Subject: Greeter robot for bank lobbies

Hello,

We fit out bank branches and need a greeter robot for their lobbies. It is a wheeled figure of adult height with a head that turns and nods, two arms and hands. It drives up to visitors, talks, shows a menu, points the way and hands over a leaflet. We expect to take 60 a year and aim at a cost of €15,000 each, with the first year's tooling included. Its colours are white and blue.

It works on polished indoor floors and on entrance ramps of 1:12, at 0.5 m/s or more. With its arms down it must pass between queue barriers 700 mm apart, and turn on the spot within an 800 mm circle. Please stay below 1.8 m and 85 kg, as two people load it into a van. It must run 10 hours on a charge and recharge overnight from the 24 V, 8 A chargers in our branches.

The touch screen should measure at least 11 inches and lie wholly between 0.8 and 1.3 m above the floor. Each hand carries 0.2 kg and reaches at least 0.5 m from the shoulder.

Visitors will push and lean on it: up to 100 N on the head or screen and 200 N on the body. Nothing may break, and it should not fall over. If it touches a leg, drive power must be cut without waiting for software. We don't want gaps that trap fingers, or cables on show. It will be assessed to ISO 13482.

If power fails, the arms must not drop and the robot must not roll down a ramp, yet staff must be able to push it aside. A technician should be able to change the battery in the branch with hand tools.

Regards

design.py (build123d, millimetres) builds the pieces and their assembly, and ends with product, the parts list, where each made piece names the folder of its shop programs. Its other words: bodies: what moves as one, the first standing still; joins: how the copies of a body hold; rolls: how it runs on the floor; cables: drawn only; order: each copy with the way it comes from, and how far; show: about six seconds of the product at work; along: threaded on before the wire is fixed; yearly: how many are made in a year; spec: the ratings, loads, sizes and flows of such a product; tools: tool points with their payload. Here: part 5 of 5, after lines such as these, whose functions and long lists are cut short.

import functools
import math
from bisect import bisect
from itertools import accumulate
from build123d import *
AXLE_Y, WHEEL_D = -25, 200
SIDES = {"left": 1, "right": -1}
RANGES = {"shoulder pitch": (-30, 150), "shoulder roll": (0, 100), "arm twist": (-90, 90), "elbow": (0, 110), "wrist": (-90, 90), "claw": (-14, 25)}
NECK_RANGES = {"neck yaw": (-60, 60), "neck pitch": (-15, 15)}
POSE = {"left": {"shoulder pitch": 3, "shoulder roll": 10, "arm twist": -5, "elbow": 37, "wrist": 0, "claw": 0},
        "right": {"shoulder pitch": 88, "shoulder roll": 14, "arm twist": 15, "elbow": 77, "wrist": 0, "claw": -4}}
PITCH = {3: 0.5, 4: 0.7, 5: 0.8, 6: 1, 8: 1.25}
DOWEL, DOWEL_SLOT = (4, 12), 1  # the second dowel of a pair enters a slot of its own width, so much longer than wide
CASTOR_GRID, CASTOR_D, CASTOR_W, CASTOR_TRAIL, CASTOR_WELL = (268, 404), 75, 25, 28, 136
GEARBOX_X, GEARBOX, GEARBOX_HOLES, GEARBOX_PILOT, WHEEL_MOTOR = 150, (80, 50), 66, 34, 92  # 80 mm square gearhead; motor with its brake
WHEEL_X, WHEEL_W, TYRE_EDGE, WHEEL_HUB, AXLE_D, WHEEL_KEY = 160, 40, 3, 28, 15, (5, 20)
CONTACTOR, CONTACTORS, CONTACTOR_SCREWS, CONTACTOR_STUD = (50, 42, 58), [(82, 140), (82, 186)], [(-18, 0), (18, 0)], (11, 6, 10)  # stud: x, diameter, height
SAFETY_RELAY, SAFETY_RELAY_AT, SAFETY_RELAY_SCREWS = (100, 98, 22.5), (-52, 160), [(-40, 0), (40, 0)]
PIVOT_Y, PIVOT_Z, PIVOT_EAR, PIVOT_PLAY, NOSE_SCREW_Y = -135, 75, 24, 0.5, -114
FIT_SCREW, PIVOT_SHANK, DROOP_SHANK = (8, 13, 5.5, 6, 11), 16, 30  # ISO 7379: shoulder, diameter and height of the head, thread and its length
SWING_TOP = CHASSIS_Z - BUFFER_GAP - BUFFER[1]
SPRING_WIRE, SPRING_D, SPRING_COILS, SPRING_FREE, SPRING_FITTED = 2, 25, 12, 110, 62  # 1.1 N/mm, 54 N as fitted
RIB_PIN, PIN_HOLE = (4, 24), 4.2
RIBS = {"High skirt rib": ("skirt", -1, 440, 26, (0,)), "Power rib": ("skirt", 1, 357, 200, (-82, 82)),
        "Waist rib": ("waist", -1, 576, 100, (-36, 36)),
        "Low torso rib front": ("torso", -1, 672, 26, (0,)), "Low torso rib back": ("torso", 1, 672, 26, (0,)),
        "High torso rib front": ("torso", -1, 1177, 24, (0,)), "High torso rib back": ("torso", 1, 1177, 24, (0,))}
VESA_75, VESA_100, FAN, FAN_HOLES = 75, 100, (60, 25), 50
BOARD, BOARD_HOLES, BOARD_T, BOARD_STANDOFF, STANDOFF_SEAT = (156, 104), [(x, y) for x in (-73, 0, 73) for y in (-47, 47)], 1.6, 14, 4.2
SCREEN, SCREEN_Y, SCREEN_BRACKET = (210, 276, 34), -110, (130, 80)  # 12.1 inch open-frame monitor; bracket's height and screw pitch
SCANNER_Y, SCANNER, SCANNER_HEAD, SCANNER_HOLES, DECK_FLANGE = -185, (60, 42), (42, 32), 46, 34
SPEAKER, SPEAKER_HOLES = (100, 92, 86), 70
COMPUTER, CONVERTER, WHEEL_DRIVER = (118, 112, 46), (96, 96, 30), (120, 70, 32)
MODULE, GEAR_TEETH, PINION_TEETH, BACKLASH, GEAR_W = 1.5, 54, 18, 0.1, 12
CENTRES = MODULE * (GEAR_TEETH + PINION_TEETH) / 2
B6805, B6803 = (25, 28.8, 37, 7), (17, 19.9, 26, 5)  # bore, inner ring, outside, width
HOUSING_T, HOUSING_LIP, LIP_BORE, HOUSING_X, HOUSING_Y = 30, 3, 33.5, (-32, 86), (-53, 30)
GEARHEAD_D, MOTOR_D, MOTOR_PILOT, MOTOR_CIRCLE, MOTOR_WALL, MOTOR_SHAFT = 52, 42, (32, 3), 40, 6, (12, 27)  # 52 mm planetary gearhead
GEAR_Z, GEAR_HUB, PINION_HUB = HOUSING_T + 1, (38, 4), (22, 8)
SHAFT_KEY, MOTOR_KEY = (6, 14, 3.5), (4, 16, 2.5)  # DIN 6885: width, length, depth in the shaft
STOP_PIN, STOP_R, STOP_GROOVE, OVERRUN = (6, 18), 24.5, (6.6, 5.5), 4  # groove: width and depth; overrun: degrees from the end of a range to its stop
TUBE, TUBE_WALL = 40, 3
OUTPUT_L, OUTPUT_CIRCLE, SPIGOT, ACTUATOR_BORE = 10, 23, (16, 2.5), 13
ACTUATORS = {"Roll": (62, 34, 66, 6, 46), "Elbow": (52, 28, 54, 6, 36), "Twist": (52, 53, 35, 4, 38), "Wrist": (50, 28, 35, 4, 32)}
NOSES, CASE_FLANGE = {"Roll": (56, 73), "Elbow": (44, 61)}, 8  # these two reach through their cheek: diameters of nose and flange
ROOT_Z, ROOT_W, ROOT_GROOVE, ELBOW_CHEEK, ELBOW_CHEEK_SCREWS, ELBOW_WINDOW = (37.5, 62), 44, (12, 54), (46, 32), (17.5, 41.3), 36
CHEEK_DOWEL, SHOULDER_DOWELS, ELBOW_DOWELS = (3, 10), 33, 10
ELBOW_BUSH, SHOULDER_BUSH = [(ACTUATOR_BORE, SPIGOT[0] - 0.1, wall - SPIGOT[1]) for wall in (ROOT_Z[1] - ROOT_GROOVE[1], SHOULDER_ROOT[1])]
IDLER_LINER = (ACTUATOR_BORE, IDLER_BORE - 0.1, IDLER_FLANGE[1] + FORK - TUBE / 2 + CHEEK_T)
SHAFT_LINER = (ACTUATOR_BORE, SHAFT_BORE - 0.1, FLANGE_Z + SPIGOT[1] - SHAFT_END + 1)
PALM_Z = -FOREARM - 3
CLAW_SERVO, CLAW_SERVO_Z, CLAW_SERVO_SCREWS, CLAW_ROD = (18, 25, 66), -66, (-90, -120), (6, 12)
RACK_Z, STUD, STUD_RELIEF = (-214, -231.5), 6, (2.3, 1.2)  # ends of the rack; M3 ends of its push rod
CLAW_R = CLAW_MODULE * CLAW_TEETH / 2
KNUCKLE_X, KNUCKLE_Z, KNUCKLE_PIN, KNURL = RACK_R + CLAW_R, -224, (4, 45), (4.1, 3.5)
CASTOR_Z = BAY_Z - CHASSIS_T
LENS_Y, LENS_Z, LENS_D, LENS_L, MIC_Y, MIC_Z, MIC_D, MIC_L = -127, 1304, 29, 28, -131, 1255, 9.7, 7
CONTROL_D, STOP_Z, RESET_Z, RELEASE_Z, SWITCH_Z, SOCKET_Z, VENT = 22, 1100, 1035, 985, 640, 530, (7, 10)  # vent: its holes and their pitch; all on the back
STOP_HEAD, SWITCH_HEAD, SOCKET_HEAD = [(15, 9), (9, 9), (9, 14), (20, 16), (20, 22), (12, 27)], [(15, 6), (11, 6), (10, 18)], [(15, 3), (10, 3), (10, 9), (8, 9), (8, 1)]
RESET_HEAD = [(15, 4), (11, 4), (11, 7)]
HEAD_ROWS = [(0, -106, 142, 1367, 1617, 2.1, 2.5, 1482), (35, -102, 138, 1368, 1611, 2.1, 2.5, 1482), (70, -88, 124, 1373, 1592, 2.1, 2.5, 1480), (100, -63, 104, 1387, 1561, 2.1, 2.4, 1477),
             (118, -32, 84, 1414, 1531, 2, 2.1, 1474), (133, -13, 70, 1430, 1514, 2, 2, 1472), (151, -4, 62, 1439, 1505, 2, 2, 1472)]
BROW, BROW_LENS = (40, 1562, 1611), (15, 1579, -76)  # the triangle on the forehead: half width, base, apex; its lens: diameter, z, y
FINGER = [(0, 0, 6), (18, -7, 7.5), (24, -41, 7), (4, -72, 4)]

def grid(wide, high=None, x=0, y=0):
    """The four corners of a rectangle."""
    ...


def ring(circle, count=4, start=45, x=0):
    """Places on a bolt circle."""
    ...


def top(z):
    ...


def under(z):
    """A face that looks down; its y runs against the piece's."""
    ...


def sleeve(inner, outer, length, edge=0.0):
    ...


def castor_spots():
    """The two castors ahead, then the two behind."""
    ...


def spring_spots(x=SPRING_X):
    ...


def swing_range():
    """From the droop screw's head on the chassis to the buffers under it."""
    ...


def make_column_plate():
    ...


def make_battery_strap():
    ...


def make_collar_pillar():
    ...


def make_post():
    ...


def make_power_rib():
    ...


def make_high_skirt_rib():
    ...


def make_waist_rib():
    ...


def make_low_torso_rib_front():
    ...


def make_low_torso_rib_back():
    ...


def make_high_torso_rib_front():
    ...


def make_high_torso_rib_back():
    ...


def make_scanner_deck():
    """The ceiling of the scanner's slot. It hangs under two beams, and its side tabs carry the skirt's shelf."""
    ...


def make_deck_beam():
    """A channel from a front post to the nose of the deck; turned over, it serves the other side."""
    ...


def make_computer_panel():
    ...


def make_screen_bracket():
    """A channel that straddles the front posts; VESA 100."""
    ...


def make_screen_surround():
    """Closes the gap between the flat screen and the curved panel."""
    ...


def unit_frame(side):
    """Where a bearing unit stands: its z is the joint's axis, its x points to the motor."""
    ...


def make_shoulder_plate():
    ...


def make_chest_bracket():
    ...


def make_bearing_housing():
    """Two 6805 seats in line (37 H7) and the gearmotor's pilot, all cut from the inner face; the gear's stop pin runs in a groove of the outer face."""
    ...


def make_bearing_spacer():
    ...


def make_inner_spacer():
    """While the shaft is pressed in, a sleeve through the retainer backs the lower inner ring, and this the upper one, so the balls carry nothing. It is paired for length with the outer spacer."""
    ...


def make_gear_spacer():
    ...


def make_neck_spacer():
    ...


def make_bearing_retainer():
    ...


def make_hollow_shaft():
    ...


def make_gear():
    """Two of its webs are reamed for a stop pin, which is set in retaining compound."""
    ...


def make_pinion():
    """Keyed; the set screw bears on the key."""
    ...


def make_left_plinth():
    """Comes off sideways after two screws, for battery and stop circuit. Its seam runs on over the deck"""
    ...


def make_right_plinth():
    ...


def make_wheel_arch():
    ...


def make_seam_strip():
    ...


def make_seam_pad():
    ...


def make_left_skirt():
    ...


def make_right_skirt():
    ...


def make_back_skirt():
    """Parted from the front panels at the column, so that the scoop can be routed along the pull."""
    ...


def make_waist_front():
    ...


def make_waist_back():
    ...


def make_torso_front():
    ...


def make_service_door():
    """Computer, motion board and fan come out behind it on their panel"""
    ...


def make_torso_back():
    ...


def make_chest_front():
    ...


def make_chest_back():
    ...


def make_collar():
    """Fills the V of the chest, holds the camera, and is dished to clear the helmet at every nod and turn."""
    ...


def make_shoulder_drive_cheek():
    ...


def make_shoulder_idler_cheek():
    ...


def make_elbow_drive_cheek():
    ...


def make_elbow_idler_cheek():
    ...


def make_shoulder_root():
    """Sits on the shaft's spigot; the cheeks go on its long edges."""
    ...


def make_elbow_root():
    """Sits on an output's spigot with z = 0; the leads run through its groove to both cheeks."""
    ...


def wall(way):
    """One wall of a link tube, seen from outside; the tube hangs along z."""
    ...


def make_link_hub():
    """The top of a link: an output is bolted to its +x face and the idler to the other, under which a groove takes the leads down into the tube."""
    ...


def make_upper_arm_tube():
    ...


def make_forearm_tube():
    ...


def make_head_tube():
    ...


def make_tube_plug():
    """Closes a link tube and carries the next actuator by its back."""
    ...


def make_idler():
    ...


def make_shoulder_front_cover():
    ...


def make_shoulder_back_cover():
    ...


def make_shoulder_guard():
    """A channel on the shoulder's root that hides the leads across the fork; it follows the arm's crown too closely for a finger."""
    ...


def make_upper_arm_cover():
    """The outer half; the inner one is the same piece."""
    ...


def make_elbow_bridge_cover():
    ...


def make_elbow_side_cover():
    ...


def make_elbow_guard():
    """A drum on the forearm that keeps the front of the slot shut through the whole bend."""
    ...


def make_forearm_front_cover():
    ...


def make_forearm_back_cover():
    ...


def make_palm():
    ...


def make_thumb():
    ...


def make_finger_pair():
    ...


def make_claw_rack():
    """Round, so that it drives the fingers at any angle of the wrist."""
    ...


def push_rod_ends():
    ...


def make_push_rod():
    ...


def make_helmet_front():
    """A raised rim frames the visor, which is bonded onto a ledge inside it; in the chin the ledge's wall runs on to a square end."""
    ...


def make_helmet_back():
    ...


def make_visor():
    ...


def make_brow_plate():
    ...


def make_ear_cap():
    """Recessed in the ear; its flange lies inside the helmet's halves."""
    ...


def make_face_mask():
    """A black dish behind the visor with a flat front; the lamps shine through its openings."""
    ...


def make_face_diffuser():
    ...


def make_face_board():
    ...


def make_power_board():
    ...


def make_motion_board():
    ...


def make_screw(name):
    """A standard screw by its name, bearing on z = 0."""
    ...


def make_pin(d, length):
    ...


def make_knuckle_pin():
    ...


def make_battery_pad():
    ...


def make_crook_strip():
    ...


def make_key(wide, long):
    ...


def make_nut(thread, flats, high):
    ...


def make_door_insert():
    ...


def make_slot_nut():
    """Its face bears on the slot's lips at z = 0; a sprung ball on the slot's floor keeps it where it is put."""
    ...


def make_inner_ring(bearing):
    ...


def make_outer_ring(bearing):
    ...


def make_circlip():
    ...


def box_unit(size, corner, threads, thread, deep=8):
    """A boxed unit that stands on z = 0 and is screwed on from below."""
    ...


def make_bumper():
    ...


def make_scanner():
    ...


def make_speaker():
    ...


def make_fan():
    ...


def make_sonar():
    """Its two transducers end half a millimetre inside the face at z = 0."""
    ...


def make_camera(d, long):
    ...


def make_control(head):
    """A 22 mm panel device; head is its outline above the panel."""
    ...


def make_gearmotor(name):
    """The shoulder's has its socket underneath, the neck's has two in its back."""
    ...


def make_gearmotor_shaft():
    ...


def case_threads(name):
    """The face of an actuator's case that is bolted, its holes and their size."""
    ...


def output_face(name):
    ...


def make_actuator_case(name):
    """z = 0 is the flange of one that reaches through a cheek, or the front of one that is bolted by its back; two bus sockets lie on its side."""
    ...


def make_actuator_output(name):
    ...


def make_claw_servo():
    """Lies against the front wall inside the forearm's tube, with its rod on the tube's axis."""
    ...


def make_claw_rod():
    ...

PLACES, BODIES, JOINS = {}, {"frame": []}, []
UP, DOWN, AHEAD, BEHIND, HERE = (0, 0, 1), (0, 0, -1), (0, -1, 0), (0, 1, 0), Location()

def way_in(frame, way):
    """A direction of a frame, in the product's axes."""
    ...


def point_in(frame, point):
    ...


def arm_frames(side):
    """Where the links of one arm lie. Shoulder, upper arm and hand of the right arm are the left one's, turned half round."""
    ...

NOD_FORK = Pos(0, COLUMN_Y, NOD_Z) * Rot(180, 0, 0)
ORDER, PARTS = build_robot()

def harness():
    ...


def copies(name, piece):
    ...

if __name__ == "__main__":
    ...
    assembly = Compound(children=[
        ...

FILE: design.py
        *copies("Battery strap", make_battery_strap()),  # Battery strap
        *copies("Battery pad", make_battery_pad()),  # Battery pad
        *copies("Column plate", make_column_plate()),  # Column plate
        *copies("Post", make_post()),  # Post
        *copies("Right plinth", make_right_plinth()),  # Right plinth
        *copies("Wheel arch", make_wheel_arch()),  # Wheel arch
        *copies("Left plinth", make_left_plinth()),  # Left plinth
        *copies("Seam strip", make_seam_strip()),  # Seam strip
        *copies("Scanner deck", make_scanner_deck()),  # Scanner deck
        *copies("Scanner", make_scanner()),  # Scanner
        *copies("Seam pad", make_seam_pad()),  # Seam pad
        *copies("Slot nut", make_slot_nut()),  # Slot nut
        *copies("Power rib", make_power_rib()),  # Power rib
        *copies("Board standoff", sleeve(3, STANDOFF_SEAT, BOARD_STANDOFF)),  # Board standoff
        *copies("Wheel driver", box_unit(WHEEL_DRIVER, 3, grid(FAN_HOLES), 4)),  # Wheel driver
        *copies("Converter", box_unit(CONVERTER, 4, grid(VESA_75), 4)),  # Converter
        *copies("Power board", make_power_board()),  # Power board
        *copies("Deck beam", make_deck_beam()),  # Deck beam
        *copies("Rib pin", make_pin(*RIB_PIN)),  # Rib pin
        *copies("High skirt rib", make_high_skirt_rib()),  # High skirt rib
        *copies("Waist rib", make_waist_rib()),  # Waist rib
        *copies("Speaker", make_speaker()),  # Speaker
        *copies("Low torso rib front", make_low_torso_rib_front()),  # Low torso rib front
        *copies("Low torso rib back", make_low_torso_rib_back()),  # Low torso rib back
        *copies("Computer panel", make_computer_panel()),  # Computer panel
        *copies("Fan", make_fan()),  # Fan
        *copies("Computer", box_unit(COMPUTER, 8, grid(VESA_75), 4)),  # Computer
        *copies("Motion board", make_motion_board()),  # Motion board
        *copies("Screen bracket", make_screen_bracket()),  # Screen bracket
        *copies("Screen", box_unit(SCREEN, 3, grid(VESA_100), 4)),  # Screen
        *copies("Screen surround", make_screen_surround()),  # Screen surround
        *copies("Shoulder plate", make_shoulder_plate()),  # Shoulder plate
        *copies("Dowel", make_pin(*DOWEL)),  # Dowel
        *copies("Chest bracket", make_chest_bracket()),  # Chest bracket
        *copies("Bearing housing", make_bearing_housing()),  # Bearing housing
        *copies("Bearing 6805 outer", make_outer_ring(B6805)),  # Bearing 6805 outer
        *copies("Bearing 6805 inner", make_inner_ring(B6805)),  # Bearing 6805 inner
        *copies("Bearing spacer", make_bearing_spacer()),  # Bearing spacer
        *copies("Inner spacer", make_inner_spacer()),  # Inner spacer
        *copies("Bearing retainer", make_bearing_retainer()),  # Bearing retainer
        *copies("Pitch gearmotor", make_gearmotor("Pitch")),  # Pitch gearmotor
        *copies("Pitch gearmotor shaft", make_gearmotor_shaft()),  # Pitch gearmotor shaft
        *copies("Motor key", make_key(*MOTOR_KEY[:2])),  # Motor key
        *copies("Pinion", make_pinion()),  # Pinion
        *copies("Stop pin", make_pin(*STOP_PIN)),  # Stop pin
        *copies("Hollow shaft", make_hollow_shaft()),  # Hollow shaft
        *copies("Shaft liner", sleeve(*SHAFT_LINER)),  # Shaft liner
        *copies("Shaft key", make_key(*SHAFT_KEY[:2])),  # Shaft key

        *copies("Gear", make_gear()),  # Gear
        *copies("Gear spacer", make_gear_spacer()),  # Gear spacer
        *copies("Circlip", make_circlip()),  # Circlip
        *copies("Neck spacer", make_neck_spacer()),  # Neck spacer
        *copies("Yaw gearmotor", make_gearmotor("Yaw")),  # Yaw gearmotor
        *copies("Yaw gearmotor shaft", make_gearmotor_shaft()),  # Yaw gearmotor shaft
        *copies("Collar pillar", make_collar_pillar()),  # Collar pillar
        *copies("High torso rib front", make_high_torso_rib_front()),  # High torso rib front
        *copies("High torso rib back", make_high_torso_rib_back()),  # High torso rib back
        *copies("Bumper", make_bumper()),  # Bumper
        *copies("Torso front", make_torso_front()),  # Torso front
        *copies("Sonar", make_sonar()),  # Sonar
        *copies("Torso back", make_torso_back()),  # Torso back
        *copies("Door insert", make_door_insert()),  # Door insert
        *copies("Stop button", make_control(STOP_HEAD)),  # Stop button
        *copies("Reset button", make_control(RESET_HEAD)),  # Reset button
        *copies("Release button", make_control(RESET_HEAD)),  # Release button
        *copies("Control nut", make_nut(CONTROL_D, 25, 5)),  # Control nut
        *copies("Waist front", make_waist_front()),  # Waist front
        *copies("Waist back", make_waist_back()),  # Waist back
        *copies("Main switch", make_control(SWITCH_HEAD)),  # Main switch
        *copies("Charge socket", make_control(SOCKET_HEAD)),  # Charge socket
        *copies("Left skirt", make_left_skirt()),  # Left skirt
        *copies("Right skirt", make_right_skirt()),  # Right skirt
        *copies("Back skirt", make_back_skirt()),  # Back skirt
        *copies("Chest front", make_chest_front()),  # Chest front
        *copies("Microphone", make_camera(MIC_D, MIC_L)),  # Microphone
        *copies("Chest back", make_chest_back()),  # Chest back
        *copies("Collar", make_collar()),  # Collar
        *copies("Collar camera", make_camera(LENS_D, LENS_L)),  # Collar camera
        *copies("Service door", make_service_door()),  # Service door
        *copies("Elbow root", make_elbow_root()),  # Elbow root
        *copies("Elbow bush", sleeve(*ELBOW_BUSH, 0.5)),  # Elbow bush
        *copies("Cheek dowel", make_pin(*CHEEK_DOWEL)),  # Cheek dowel
        *copies("Link hub", make_link_hub()),  # Link hub
        *copies("Head tube", make_head_tube()),  # Head tube
        *copies("Elbow drive cheek", make_elbow_drive_cheek()),  # Elbow drive cheek
        *copies("Elbow actuator", make_actuator_case("Elbow")),  # Elbow actuator
        *copies("Elbow actuator output", make_actuator_output("Elbow")),  # Elbow actuator output
        *copies("Nod actuator", make_actuator_case("Elbow")),  # Nod actuator
        *copies("Nod actuator output", make_actuator_output("Elbow")),  # Nod actuator output
        *copies("Idler", make_idler()),  # Idler
        *copies("Idler liner", sleeve(*IDLER_LINER)),  # Idler liner
        *copies("Elbow idler cheek", make_elbow_idler_cheek()),  # Elbow idler cheek
        *copies("Bearing 6803 outer", make_outer_ring(B6803)),  # Bearing 6803 outer
        *copies("Bearing 6803 inner", make_inner_ring(B6803)),  # Bearing 6803 inner
        *copies("Helmet back", make_helmet_back()),  # Helmet back
        *copies("Ear cap", make_ear_cap()),  # Ear cap
        *copies("Face mask", make_face_mask()),  # Face mask
        *copies("Face diffuser", make_face_diffuser()),  # Face diffuser
        *copies("Face board", make_face_board()),  # Face board
        *copies("Helmet front", make_helmet_front()),  # Helmet front
        *copies("Brow plate", make_brow_plate()),  # Brow plate
        *copies("Visor", make_visor()),  # Visor
        *copies("Brow camera", make_camera(BROW_LENS[0], LENS_L)),  # Brow camera
        *copies("Upper arm tube", make_upper_arm_tube()),  # Upper arm tube
        *copies("Twist actuator", make_actuator_case("Twist")),  # Twist actuator
        *copies("Twist actuator output", make_actuator_output("Twist")),  # Twist actuator output
        *copies("Tube plug", make_tube_plug()),  # Tube plug
        *copies("Shoulder drive cheek", make_shoulder_drive_cheek()),  # Shoulder drive cheek
        *copies("Roll actuator", make_actuator_case("Roll")),  # Roll actuator
        *copies("Roll actuator output", make_actuator_output("Roll")),  # Roll actuator output
        *copies("Upper arm cover", make_upper_arm_cover()),  # Upper arm cover
        *copies("Shoulder idler cheek", make_shoulder_idler_cheek()),  # Shoulder idler cheek
        *copies("Forearm tube", make_forearm_tube()),  # Forearm tube
        *copies("Claw servo", make_claw_servo()),  # Claw servo
        *copies("Claw servo rod", make_claw_rod()),  # Claw servo rod
        *copies("Wrist actuator", make_actuator_case("Wrist")),  # Wrist actuator
        *copies("Wrist actuator output", make_actuator_output("Wrist")),  # Wrist actuator output
        *copies("Palm", make_palm()),  # Palm
        *copies("Push rod", make_push_rod()),  # Push rod
        *copies("Claw rack", make_claw_rack()),  # Claw rack
        *copies("Finger pair", make_finger_pair()),  # Finger pair
        *copies("Knuckle pin", make_knuckle_pin()),  # Knuckle pin
        *copies("Thumb", make_thumb()),  # Thumb
        *copies("Elbow guard", make_elbow_guard()),  # Elbow guard
        *copies("Forearm back cover", make_forearm_back_cover()),  # Forearm back cover
        *copies("Forearm front cover", make_forearm_front_cover()),  # Forearm front cover
        *copies("Elbow bridge cover", make_elbow_bridge_cover()),  # Elbow bridge cover
        *copies("Crook strip", make_crook_strip()),  # Crook strip
        *copies("Elbow side cover", make_elbow_side_cover()),  # Elbow side cover
        *copies("Shoulder root", make_shoulder_root()),  # Shoulder root
        *copies("Shoulder bush", sleeve(*SHOULDER_BUSH, 0.5)),  # Shoulder bush
        *copies("Shoulder guard", make_shoulder_guard()),  # Shoulder guard
        *copies("Shoulder back cover", make_shoulder_back_cover()),  # Shoulder back cover
        *copies("Shoulder front cover", make_shoulder_front_cover()),  # Shoulder front cover
        *copies("ISO10642 M3x12", make_screw("ISO10642 M3x12")),  # ISO10642 M3x12
        *copies("ISO10642 M3x8", make_screw("ISO10642 M3x8")),  # ISO10642 M3x8
        *copies("ISO10642 M4x10", make_screw("ISO10642 M4x10")),  # ISO10642 M4x10
        *copies("ISO10642 M5x12", make_screw("ISO10642 M5x12")),  # ISO10642 M5x12
        *copies("ISO4026 M4x4", make_screw("ISO4026 M4x4")),  # ISO4026 M4x4
        *copies("ISO4762 M3x30", make_screw("ISO4762 M3x30")),  # ISO4762 M3x30
        *copies("ISO4762 M3x8", make_screw("ISO4762 M3x8")),  # ISO4762 M3x8
        *copies("ISO4762 M4x12", make_screw("ISO4762 M4x12")),  # ISO4762 M4x12
        *copies("ISO4762 M4x16", make_screw("ISO4762 M4x16")),  # ISO4762 M4x16
        *copies("ISO4762 M5x10", make_screw("ISO4762 M5x10")),  # ISO4762 M5x10
        *copies("ISO4762 M5x100", make_screw("ISO4762 M5x100")),  # ISO4762 M5x100
        *copies("ISO4762 M5x16", make_screw("ISO4762 M5x16")),  # ISO4762 M5x16
        *copies("ISO4762 M6x12", make_screw("ISO4762 M6x12")),  # ISO4762 M6x12
        *copies("ISO4762 M6x16", make_screw("ISO4762 M6x16")),  # ISO4762 M6x16
        *copies("ISO4762 M8x25", make_screw("ISO4762 M8x25")),  # ISO4762 M8x25
        *copies("ISO7380 M3x10", make_screw("ISO7380 M3x10")),  # ISO7380 M3x10
        *copies("ISO7380 M3x8", make_screw("ISO7380 M3x8")),  # ISO7380 M3x8
        *copies("ISO7380 M4x10", make_screw("ISO7380 M4x10")),  # ISO7380 M4x10
        *copies("ISO7380 M4x16", make_screw("ISO7380 M4x16")),  # ISO7380 M4x16
        *copies("ISO7380 M4x6", make_screw("ISO7380 M4x6")),  # ISO7380 M4x6
        *copies("ISO7380 M4x8", make_screw("ISO7380 M4x8")),  # ISO7380 M4x8
        *copies("ISO7380 M5x12", make_screw("ISO7380 M5x12")),  # ISO7380 M5x12
        *copies("ISO7380 M5x6", make_screw("ISO7380 M5x6")),  # ISO7380 M5x6
        *copies("ISO7380 M6x10", make_screw("ISO7380 M6x10")),  # ISO7380 M6x10
        *copies("ISO7380 M6x8", make_screw("ISO7380 M6x8")),  # ISO7380 M6x8
        *copies("TAPPING 2.9x13", make_screw("TAPPING 2.9x13")),  # TAPPING 2.9x13
        *copies("TAPPING 2.9x9.5", make_screw("TAPPING 2.9x9.5")),  # TAPPING 2.9x9.5
    ])

WHITE, BLUE, BLACK, BARE, DARK, ANODISED = "#eef1f7 paint", "#1a22b4 paint", "black plastic", "aluminium", "#26282c paint", "#2a2b2e anodised"
MADE = {
    ("mild steel S235", DARK): ["Chassis plate", "Column plate", "Castor plate", "Swing plate", "Drive bracket"],
    ("spring steel", "blackened steel"): ["Drive spring"],
    ("steel DC01", "zinc steel"): ["Battery tray", "Battery strap", "Bearing retainer"],
    ("steel C45", "blackened steel"): ["Hollow shaft", "Gear", "Pinion", "Idler"],
    ("stainless steel 303", "stainless steel"): ["Claw rack", "Push rod"],
    ("aluminium 6063-T6", BARE): ["Post"],
    ("aluminium 6063-T6", ANODISED): ["Upper arm tube", "Forearm tube", "Head tube"],
    ("aluminium 6061-T6", BARE): ["Drive wall", "Tray pillar", "Collar pillar", "Shoulder plate", "Bearing housing", "Bearing spacer", "Inner spacer", "Gear spacer", "Neck spacer", "Tube plug", "Spring seat"],
    ("aluminium 6061-T6", ANODISED): ["Link hub", "Shoulder root", "Shoulder drive cheek", "Shoulder idler cheek", "Elbow root", "Elbow drive cheek", "Elbow idler cheek"],
    ("aluminium 5052-H32", BARE): [*RIBS, "Computer panel", "Screen bracket", "Chest bracket", "Plinth bracket", "Deck beam"],
    ("aluminium 5052-H32", WHITE): ["Scanner deck"],
    ("rubber EPDM", "black rubber"): ["Middle toe guard", "Corner toe guard", "Seam pad"],
    ("ABS", WHITE): ["Base tray", "Left plinth", "Right plinth", "Seam strip", "Left skirt", "Right skirt", "Back skirt", "Chest front", "Chest back"],
    ("ABS", BLUE): ["Waist front", "Waist back", "Torso front", "Torso back"],
    ("PA12", WHITE): ["Shoulder front cover", "Shoulder back cover", "Shoulder guard", "Upper arm cover", "Forearm front cover", "Forearm back cover", "Palm", "Thumb", "Finger pair", "Helmet front", "Helmet back"],
    ("PA12", "#b9c0c8 paint"): ["Ear cap"],
    ("PA12", BLUE): ["Wheel arch", "Collar", "Elbow bridge cover", "Elbow side cover", "Elbow guard", "Brow plate", "Service door"],
    ("PA12", "black paint"): ["Screen surround", "Face mask", "Floor sensor holder"],
    ("acrylic", "#38281e clear"): ["Visor"],
    ("acrylic", "#ff7a00 plastic"): ["Face diffuser"],
    ("FR4", "green"): ["Power board", "Motion board"],
    ("FR4", "black"): ["Face board"],
}


def tapped(face, spots, size, deep, pitch=None, male=False):
    """The threads of a piece, bought or made."""
    return [{"male": male, "d": size, "pitch": pitch or PITCH[size], "from": point_in(face.location, (*spot, 0)), "to": point_in(face.location, (*spot, -deep))} for spot in spots]


def bought(name, grams, finish=BLACK, threads=(), **more):
    return {"bought": name, "grams": grams, "finish": finish, **({"threads": list(threads)} if threads else {}), **more}


def bought_pieces():
    one = [(0, 0)]
    wheel = "brushless geared motor 24 V 60 W, 3000 rpm, 50:1, 80 mm square, Hall encoder, power-off brake 0.1 N m"
    castor = "swivel castor 75 mm, plate 60 x 60, 114 high, 80 kg"
    linear = "micro linear servo 24 V 3 W, 10 mm stroke, 70 N, current-limited, yields at 80 N, RS-485, lead with plug"
    barrel = tapped(Plane.XY, one, CONTROL_D, 38, 1, True)
    pieces = {name: {"bought": name} for name in PLACES if name.startswith(("ISO", "TAPPING"))}
    pieces |= {f"Bearing {size} {ring}": {"bought": f"BEARING {size}"} for size in (6805, 6803) for ring in ("inner", "outer")}
    pieces |= {
        "Dowel": {"bought": "ISO2338 4x12"}, "Rib pin": {"bought": "ISO2338 4x24"}, "Cheek dowel": {"bought": "ISO2338 3x10"}, "Door insert": {"bought": "INSERT M3x4"},
        "Stop pin": bought("hardened dowel pin ISO 8734 6 m6 x 18", 4, "steel", material="steel"),
        "Knuckle pin": bought("hinge pin 4 x 45, knurled at one end", 4.4, "blackened steel", material="steel"),
        "Earth lug": bought("toothed ring terminal M5, 1.5 mm2", 1, "brass", material="brass"),
        "Battery pad": bought("self-adhesive foam pad 25 x 40 x 5", 1, "black rubber", material="foam"),
        "Board standoff": {"bought": f"STANDOFF M3x{BOARD_STANDOFF}"},
        "Slot nut": bought("slot nut M5 with spring ball for 8 mm slot", 9, "zinc steel", tapped(Plane.XY, one, 5, 5.7), material="steel"),
        "Wheel key": bought("parallel key DIN 6885 A 5x5x20", 4, "steel", material="steel"), "Shaft key": bought("parallel key DIN 6885 A 6x6x14", 4, "steel", material="steel"),
        "Motor key": bought("parallel key DIN 6885 A 4x4x16", 2, "steel", material="steel"),
        "Wheel washer": bought("large washer DIN 9021 M6", 3, "zinc steel", material="steel"),
        "Circlip": bought("circlip DIN 471 25x1.2", 2, "blackened steel", material="spring steel", flexible=True),
        "Castor stem": bought(castor, 130, "zinc steel", material="steel"), "Castor fork": bought(castor, 170, "zinc steel", material="steel"), "Castor wheel": bought(castor, 90, "#404040 plastic"),
        "Pivot bush": bought("flanged sintered bronze bush ISO 2795 8 x 12 x 12", 6, "bronze", material="sintered bronze"), "Pivot nut": {"bought": "ISO4032 M6"},
        "Buffer": bought("self-adhesive rubber buffer 20 x 7, 90 Shore A", 3, "black rubber", material="rubber"),
        "Wheel gearmotor": bought(wheel, 2600, DARK, tapped(Plane.XY, grid(GEARBOX_HOLES), 6, 14)),
        "Wheel shaft": bought(wheel, 150, "steel", tapped(top(WHEEL_X - GEARBOX_X + WHEEL_HUB - 0.5), one, 6, 14), material="steel"),
        "Drive wheel": bought("drive wheel 200 x 40, flat rubber tyre on aluminium, bore 15 with keyway", 950, "black rubber", material="aluminium"),
        "Thumb screw": bought("knurled thumb screw DIN 464 M5x10", 15, "zinc steel", tapped(Plane.XY, one, 5, 10, male=True), material="steel"),
        "Contactor": bought("sealed DC contactor 80 A, 24 V coil with suppressor, mirror contact, M6 studs", 200, BLACK, tapped(under(0), CONTACTOR_SCREWS, 4, 8)),
        "Safety relay": bought("two-channel safety relay 24 V, inputs for stop button and safety edge, monitored manual reset, contactor feedback, signal output", 180, "#e8c21a plastic", tapped(under(0), SAFETY_RELAY_SCREWS, 4, 8)),
        "Battery": bought("lithium-ion battery pack 24 V 55 Ah of 21700 cells, with protection board, thermistor, 40 A slow fuse and XT90 socket, flat case", 6400, "#1d4f9c plastic"),
        "Bumper": bought("rubber safety edge 23 x 8 with two normally closed contact chains, 2 m", 350, "black rubber", material="rubber"),
        "Crook strip": bought("miniature rubber safety edge 7 x 4, 44 long, 3 N, self-adhesive, lead with plug", 2, "#1a22b4 rubber", material="rubber"),
        "Floor sensor": bought("time-of-flight distance sensor, 16 mm barrel, 5 V 0.15 W, 1 m, RS-485 in and out", 9),
        "Scanner": bought("laser scanner 5 V 2.5 W, 240 degrees, USB", 160, BLACK, tapped(under(0), grid(SCANNER_HOLES), 3, 8)),
        "Speaker": bought("boxed active loudspeaker 5 V 3 W, USB", 420, BLACK, tapped(under(0), grid(SPEAKER_HOLES), 4, 8)),
        "Screen": bought("open-frame touch monitor 12.1 inch, 12 V 12 W, VESA 100", 1700, "#9ccbe4 plastic", tapped(under(0), grid(VESA_100), 4, 8)),
        "Computer": bought("fanless mini computer 12 V 25 W, VESA 75", 750, DARK, tapped(under(0), grid(VESA_75), 4, 8)),
        "Converter": bought("isolated DC converter 24 V to 12 V 8 A", 320, BARE, tapped(under(0), grid(VESA_75), 4, 8)),
        "Wheel driver": bought("two-channel brushless motor driver 24 V 2 x 10 A, brake outputs with a separate 24 V release input, RS-485 with watchdog", 330, DARK, tapped(under(0), grid(FAN_HOLES), 4, 8)),
        "Fan": bought("fan 60 x 25, 12 V 1.5 W, threaded corners", 55, BLACK, tapped(under(0), grid(FAN_HOLES), 4, 8)),
        "Sonar": bought("ultrasonic range module 5 V 0.1 W, two 16 mm transducers, RS-485 in and out", 12),
        "Collar camera": bought("USB barrel camera 29 mm, 5 V 1 W", 30), "Brow camera": bought("USB barrel camera 15 mm, 5 V 0.5 W, with a 1.25 mm four-pole socket for its lead", 10),
        "Microphone": bought("electret microphone capsule 9.7 mm", 1),
        "Stop button": bought("emergency stop button 22 mm, latching, two forced-opening contacts", 50, "#c81e1e plastic", barrel),
        "Reset button": bought("push button 22 mm, normally open", 30, "#1a4fb4 plastic", barrel),
        "Release button": bought("push button 22 mm, normally open, 24 V 3 A", 30, "#e8c21a plastic", barrel),
        "Main switch": bought("rotary main switch 22 mm, 24 V 16 A", 55, BLACK, barrel), "Charge socket": bought("charge socket 22 mm, 3 poles, 30 V 10 A", 35, "chrome", barrel),
        "Control nut": bought("panel nut M22 x 1", 6, "zinc steel", tapped(top(5), one, CONTROL_D, 5, 1)),
        "Claw servo": bought(linear, 55, BLACK, tapped(wall(AHEAD).offset(-TUBE_WALL), [(0, z) for z in CLAW_SERVO_SCREWS], 3, 7)),
        "Claw servo rod": bought(linear, 6, "steel", tapped(under(CLAW_SERVO_Z - CLAW_SERVO[2] - CLAW_ROD[1]), one, 3, 8), material="steel"),
    }
    for name, (bore, outside, long), grams in (("Elbow bush", ELBOW_BUSH, 0.5), ("Shoulder bush", SHOULDER_BUSH, 0.7), ("Idler liner", IDLER_LINER, 0.2), ("Shaft liner", SHAFT_LINER, 3)):
        pieces[name] = bought(f"nylon cable bush {outside:.0f} x {bore} x {long:g}", grams, material="PA6")
    for name, long, grams in (("Pivot screw", PIVOT_SHANK, 13), ("Droop screw", DROOP_SHANK, 19)):
        pieces[name] = bought(f"shoulder screw ISO 7379 8 x {long}, M6", grams, "blackened steel", tapped(Plane.XY, one, *FIT_SCREW[3:], male=True), material="steel")
    for name, rating, grams in (("Pitch", "50 W, 77:1, power-off brake 0.05 N m, 900 N radial", 1250), ("Yaw", "20 W, 26:1", 720)):
        unit = f"planetary servo gearmotor {GEARHEAD_D} mm, 24 V {rating}, battery-free multi-turn absolute encoder, RS-485"
        pieces[f"{name} gearmotor"] = bought(unit, grams, DARK, tapped(Plane.XY, ring(MOTOR_CIRCLE), 5, 10))
        pieces[f"{name} gearmotor shaft"] = bought(unit, 30, "steel", material="steel")
    for name, rating, case, output in (("Roll", "40 W, 150:1, power-off brake 0.08 N m", 780, 70), ("Elbow", "20 W, 100:1, power-off brake 0.025 N m, limit input", 435, 45),
                                       ("Twist", "20 W, 100:1, power-off brake 0.025 N m, rear mount", 420, 45), ("Wrist", "8 W, 100:1, rear mount", 150, 30),
                                       ("Nod", "20 W, 50:1, 3 N m peak, power-off brake 0.025 N m", 435, 45)):
        size = "Elbow" if name == "Nod" else name
        d, long = ACTUATORS[size][:2]
        unit = f"hollow servo actuator {NOSES.get(size, (0, d))[1]} x {long + output_face(size)} mm, 24 V {rating}, absolute encoder, RS-485"
        pieces[f"{name} actuator"] = bought(unit, case, DARK, tapped(*case_threads(size), 8))
        pieces[f"{name} actuator output"] = bought(unit, output, BARE, tapped(top(output_face(size)), ring(OUTPUT_CIRCLE), 4, 11), material="aluminium")
    return pieces


def mechanism():
    """Joints, stops, springs, gear couples and drives. A drive is (rated N m or N, peak, speed, brake)."""
    joints, couples, drives = [], [], []

    def joint(name, on, moves, frame, axis, at=(0, 0, 0), limits=None, kind="hinge", **more):
        joints.append({"name": name, "type": kind, "on": on, "moves": moves, "at": point_in(frame, at), "axis": way_in(frame, axis), **({"range": list(limits)} if limits else {}), **more})

    def drive(name, by, rated, peak, speed, brake=False):
        drives.append({"joint": name, "by": by, "rated": rated, "peak": peak, "speed": speed, "brake": brake})

    def geared(name, side, body, way, limits, *rating):
        joint(name, "frame", body, unit_frame(side), (0, 0, way), (0, 0, HOUSING_T / 2), limits)
        joint(f"{side} pinion", "frame", f"{side} pinion", unit_frame(side), (0, 0, way), (CENTRES, 0, GEAR_Z))
        couples.append({"follows": f"{side} pinion", "drive": name, "ratio": -GEAR_TEETH / PINION_TEETH, "between": PARTS[side]["gears"]})
        drive(name, PARTS[side]["drive"], *rating)

    for k, (x, y) in enumerate(castor_spots(), 1):
        joint(f"castor {k} swivel", "frame", f"castor {k}", HERE, UP, (x, y, CASTOR_Z - 9))
        joint(f"castor {k} roll", f"castor {k}", f"castor wheel {k}", HERE, (1, 0, 0), (x, y + CASTOR_TRAIL, CASTOR_D / 2))
    droop, bump = swing_range()
    joint("suspension", "frame", "swing plate", HERE, (1, 0, 0), (0, PIVOT_Y, PIVOT_Z), (droop, bump))
    stops = [{"joint": "suspension", "at": droop, "between": ["Droop screw-1", "Chassis plate-1"]}, {"joint": "suspension", "at": bump, "between": ["Buffer-1", "Chassis plate-1"]}]
    springs = [{"copy": f"Drive spring-{k}", "from": ["swing plate", [x, y, SWING_TOP]], "to": ["frame", [x, y, SWING_TOP + SPRING_FITTED]]} for k, (x, y) in enumerate(spring_spots(), 1)]
    for k, (side, s) in enumerate(SIDES.items(), 1):
        frames, parts = arm_frames(side), PARTS[side]
        limits = {name: (low - POSE[side][name], high - POSE[side][name]) for name, (low, high) in RANGES.items()}
        joint(f"{side} wheel", "swing plate", f"{side} wheel", HERE, (1, 0, 0), (s * GEARBOX_X, AXLE_Y, WHEEL_D / 2))
        drive(f"{side} wheel", [f"Wheel gearmotor-{k}", f"Wheel shaft-{k}"], 8, 16, 360, True)
        geared(f"{side} shoulder pitch", side, f"{side} shoulder", -s, limits["shoulder pitch"], 14, 28, 75, True)
        for name, on, moves, axis, at, rating in (("shoulder roll", "shoulder", "upper arm", AHEAD, (0, 0, 0), (12, 25, 60, True)), ("arm twist", "upper arm", "elbow", (0, 0, s), (0, 0, ROOT_Z[1] + OUTPUT_L), (4, 9, 90, True)),
                                                  ("elbow", "elbow", "forearm", (-1, 0, 0), (0, 0, 0), (4, 9, 90, True)), ("wrist", "forearm", "hand", (0, 0, s), (0, 0, PALM_Z + OUTPUT_L), (1.2, 2.5, 120))):
            joint(f"{side} {name}", f"{side} {on}", f"{side} {moves}", frames[moves], axis, at, limits[name])
            drive(f"{side} {name}", parts[name], *rating)
        travel = [round(math.radians(a) * CLAW_R, 2) for a in limits["claw"]]
        joint(f"{side} claw", f"{side} forearm", f"{side} claw rod", frames["forearm"], DOWN, (0, 0, CLAW_SERVO_Z - CLAW_SERVO[2]), travel, "slide")
        drive(f"{side} claw", parts["claw"], 70, 80, 10)
        for piece, way in (("Finger pair", 1), ("Thumb", -1)):
            joint(f"{side} {piece.lower()}", f"{side} hand", f"{side} {piece.lower()}", frames["hand"], (0, -way, 0), (way * KNUCKLE_X, 0, KNUCKLE_Z))
            couples.append({"follows": f"{side} {piece.lower()}", "drive": f"{side} claw", "ratio": math.degrees(1 / CLAW_R), "between": [parts[piece], parts["rack"]]})
    geared("neck yaw", "neck", "neck", 1, NECK_RANGES["neck yaw"], 3, 6, 60)
    joint("neck pitch", "neck", "head", NOD_FORK, (1, 0, 0), limits=NECK_RANGES["neck pitch"])
    drive("neck pitch", PARTS["nod"], 2, 3, 90, True)
    return {"joints": joints, "stops": stops, "springs": springs, "couples": couples, "drives": drives}


def made_pieces():
    pieces = {name: {"folder": name.lower().replace(" ", "_"), "material": material, "finish": finish} for (material, finish), names in MADE.items() for name in names}
    high, low = push_rod_ends()
    pieces["Push rod"]["threads"] = [*tapped(top(high + STUD), [(0, 0)], 3, STUD - STUD_RELIEF[1], male=True), *tapped(under(low - STUD), [(0, 0)], 3, STUD - STUD_RELIEF[1], male=True)]
    pieces["Claw rack"]["threads"] = tapped(top(low), [(0, 0)], 3, STUD + 2)
    return pieces


product = {
    "name": "Bank lobby greeter robot",
    "yearly": 60,
    "pieces": made_pieces() | bought_pieces(),
    "bodies": BODIES,
    # The dowels are drawn at their nominal size; m6 in a reamed H7 hole gives their press
    # The threadlocker on wheel screws, set screws, the push rods' studs and all screws of forks and links isn't listed
    "joins": JOINS,
    # Shoulder pitch and neck yaw meet their stop pins 4 degrees past each end of the range, so a hand can't wind up the leads in their shafts.
    # Thumb and fingers meet the palm as far past theirs, inside the servo's stroke, so a handshake doesn't load their teeth.
    **mechanism(),
    "rolls": {"along": list(AHEAD), "wheels": [[f"{side} wheel", f"Drive wheel-{k}"] for k, side in enumerate(SIDES, 1)] +
              [[f"castor {k} roll", BODIES[f"castor wheel {k}"][0]] for k in range(1, 5)]},
    "tools": [{"on": f"Palm-{k}", "at": point_in(arm_frames(side)["hand"], (0, 0, KNUCKLE_Z + FINGER[-1][1])), "payload_kg": 0.2} for k, side in enumerate(SIDES, 1)],
    # Currents are rated / peak, at 80 % efficiency. Battery: 24 V 55 Ah, 40 A slow fuse, XT90 (45 / 90 A) -> two 6 mm2 silicone wires, soldered into
    #   the power board, 28 / 56 A. Charge socket -> 10 A fuse -> battery.
    #   24 V drives: two 80 A contactors in series, 6 mm2 -> a fuse in a 30 A holder and a precharge resistor with its 30 A bridging relay for each rail:
    #     left servos with the neck, 9.4 / 19.7 A, and right servos, 7.3 / 16.5 A: each a 25 A fuse, XT60, 4 mm2 -> the motion board's five ports, each with
    #       a 15 A fuse and a bus lead of 1 mm2 a pole: each shoulder pitch 2.6 / 5.5 A; each arm's chain of roll, twist, elbow, wrist and claw 4.7 / 11 A;
    #       neck yaw and nod 2.1 / 3.2 A.
    #     wheels, 7.6 / 16.6 A: 15 A fuse, XT30, 2.5 mm2 -> wheel driver -> a lead to each gearmotor for its phases, Hall encoder and brake.
    #   24 V logic, 3 / 4 A: 10 A fuse -> main switch -> converter 12 V 8 A (computer 3.2 A with its 5 V USB loads, screen 1 A),
    #     and 2 A fuse -> safety relay with the contactors' coils, and the motion board's 12 V (fan, face lamps), 5 V (sonars, floor sensors) and 3.3 V.
    #   24 V release, 0.5 A, ahead of main switch and contactors: 2 A fuse -> release button -> the wheel driver's release input, which feeds only the brakes.
    #   The green lead bonds the return to the chassis. The charge socket's third pole tells the motion board not to drive.
    # The two contacts of the stop button, or the bumper's two chains, open the safety relay, which drops both contactors. They close again only at
    #   the reset button, and only if both mirror contacts show them open; the relay's signal output tells the motion board.
    # Servo drivers, encoders and brakes lie in the actuators and take their orders by RS-485; the wheel driver has a bus of its own and stops when it
    #   falls silent. Without 24 V the brakes close. A wheel's gives 5 N m, and a 1:12 ramp asks 3. The others hold the arm and slip under a hand:
    #   shoulders at 12 N m (25 N at the wrist), twists and elbows at 2.5, the nod at 1.25.
    # While the release button is held, the robot can be pushed. It shuts itself down at a tenth of its charge, which is left for this.
    # Speed is held to 0.1 m/s in reverse and within 0.5 m of anything that scanner or sonars see, and to 0.04 m/s within 0.15 m:
    #   2 mm to switch, 60 ms for relay and brakes and 1 mm of braking take 5.4 of the bumper's 8 mm.
    # Each crook strip is on its elbow actuator's limit input, which stops the bend and opens it; beyond 75 degrees an elbow closes at 10 degrees a second.
    # Nine sonars and three floor sensors: one chain from the motion board. Scanner, cameras, speaker, microphone, screen and motion board: a lead each to the computer.
    # A lead is drawn round, without its plugs and its ties to the posts; through the joints it is loose cores in a braided sleeve
    "cables": harness(),
    "order": ORDER,
    "show": [{"move": {"roll": 200, "neck yaw": 20, "right arm twist": -35, "right claw": 4.5, "right wrist": 40}, "seconds": 1.3},
             {"move": {"right shoulder roll": 22, "right arm twist": 20, "right elbow": 20, "right wrist": -40, "neck pitch": 12}, "seconds": 0.8},
             {"move": {"right shoulder roll": 0, "right arm twist": -35, "right elbow": 0, "right wrist": 0, "neck pitch": -6}, "seconds": 0.8},
             {"light": True, "move": {"roll": 100, "right shoulder pitch": -80, "right arm twist": -15, "right elbow": -55, "right claw": 0, "left shoulder pitch": 35, "left shoulder roll": 55, "left elbow": -20,
                                      "left arm twist": 45, "left wrist": 60, "left claw": 4, "neck yaw": 50, "neck pitch": 0}, "seconds": 1.8},
             {"move": {"roll": 0, "neck yaw": 0, "right shoulder pitch": 0, "right arm twist": 0, "right elbow": 0, "left shoulder pitch": 0, "left shoulder roll": 0, "left elbow": 0,
                       "left arm twist": 0, "left wrist": 0, "left claw": 0}, "seconds": 1.8}],
    # The loads are the drives' peaks, and a visitor's push or lean, which shells and frame must bear. On its 438 base it tips at 90 N sideways on the head.
    "spec": {"grams": 65000, "size": [None, None, HEAD_ROWS[0][4]], "volts": 24, "watts": 95, "run_hours": 10,
             "loads": [{"joint": "left shoulder pitch", "newton_metres": 28}, {"joint": "left shoulder roll", "newton_metres": 25}, {"joint": "left elbow", "newton_metres": 9},
                       {"on": "Helmet front-1", "newtons": 100, "way": list(BEHIND)}, {"on": "Helmet back-1", "newtons": 100, "way": [1, 0, 0]},
                       {"on": "Torso front-1", "newtons": 200, "way": list(BEHIND)}, {"on": "Left skirt-1", "newtons": 200, "way": list(DOWN)},
                       {"on": "Screen-1", "newtons": 100, "way": list(BEHIND)}]},
}
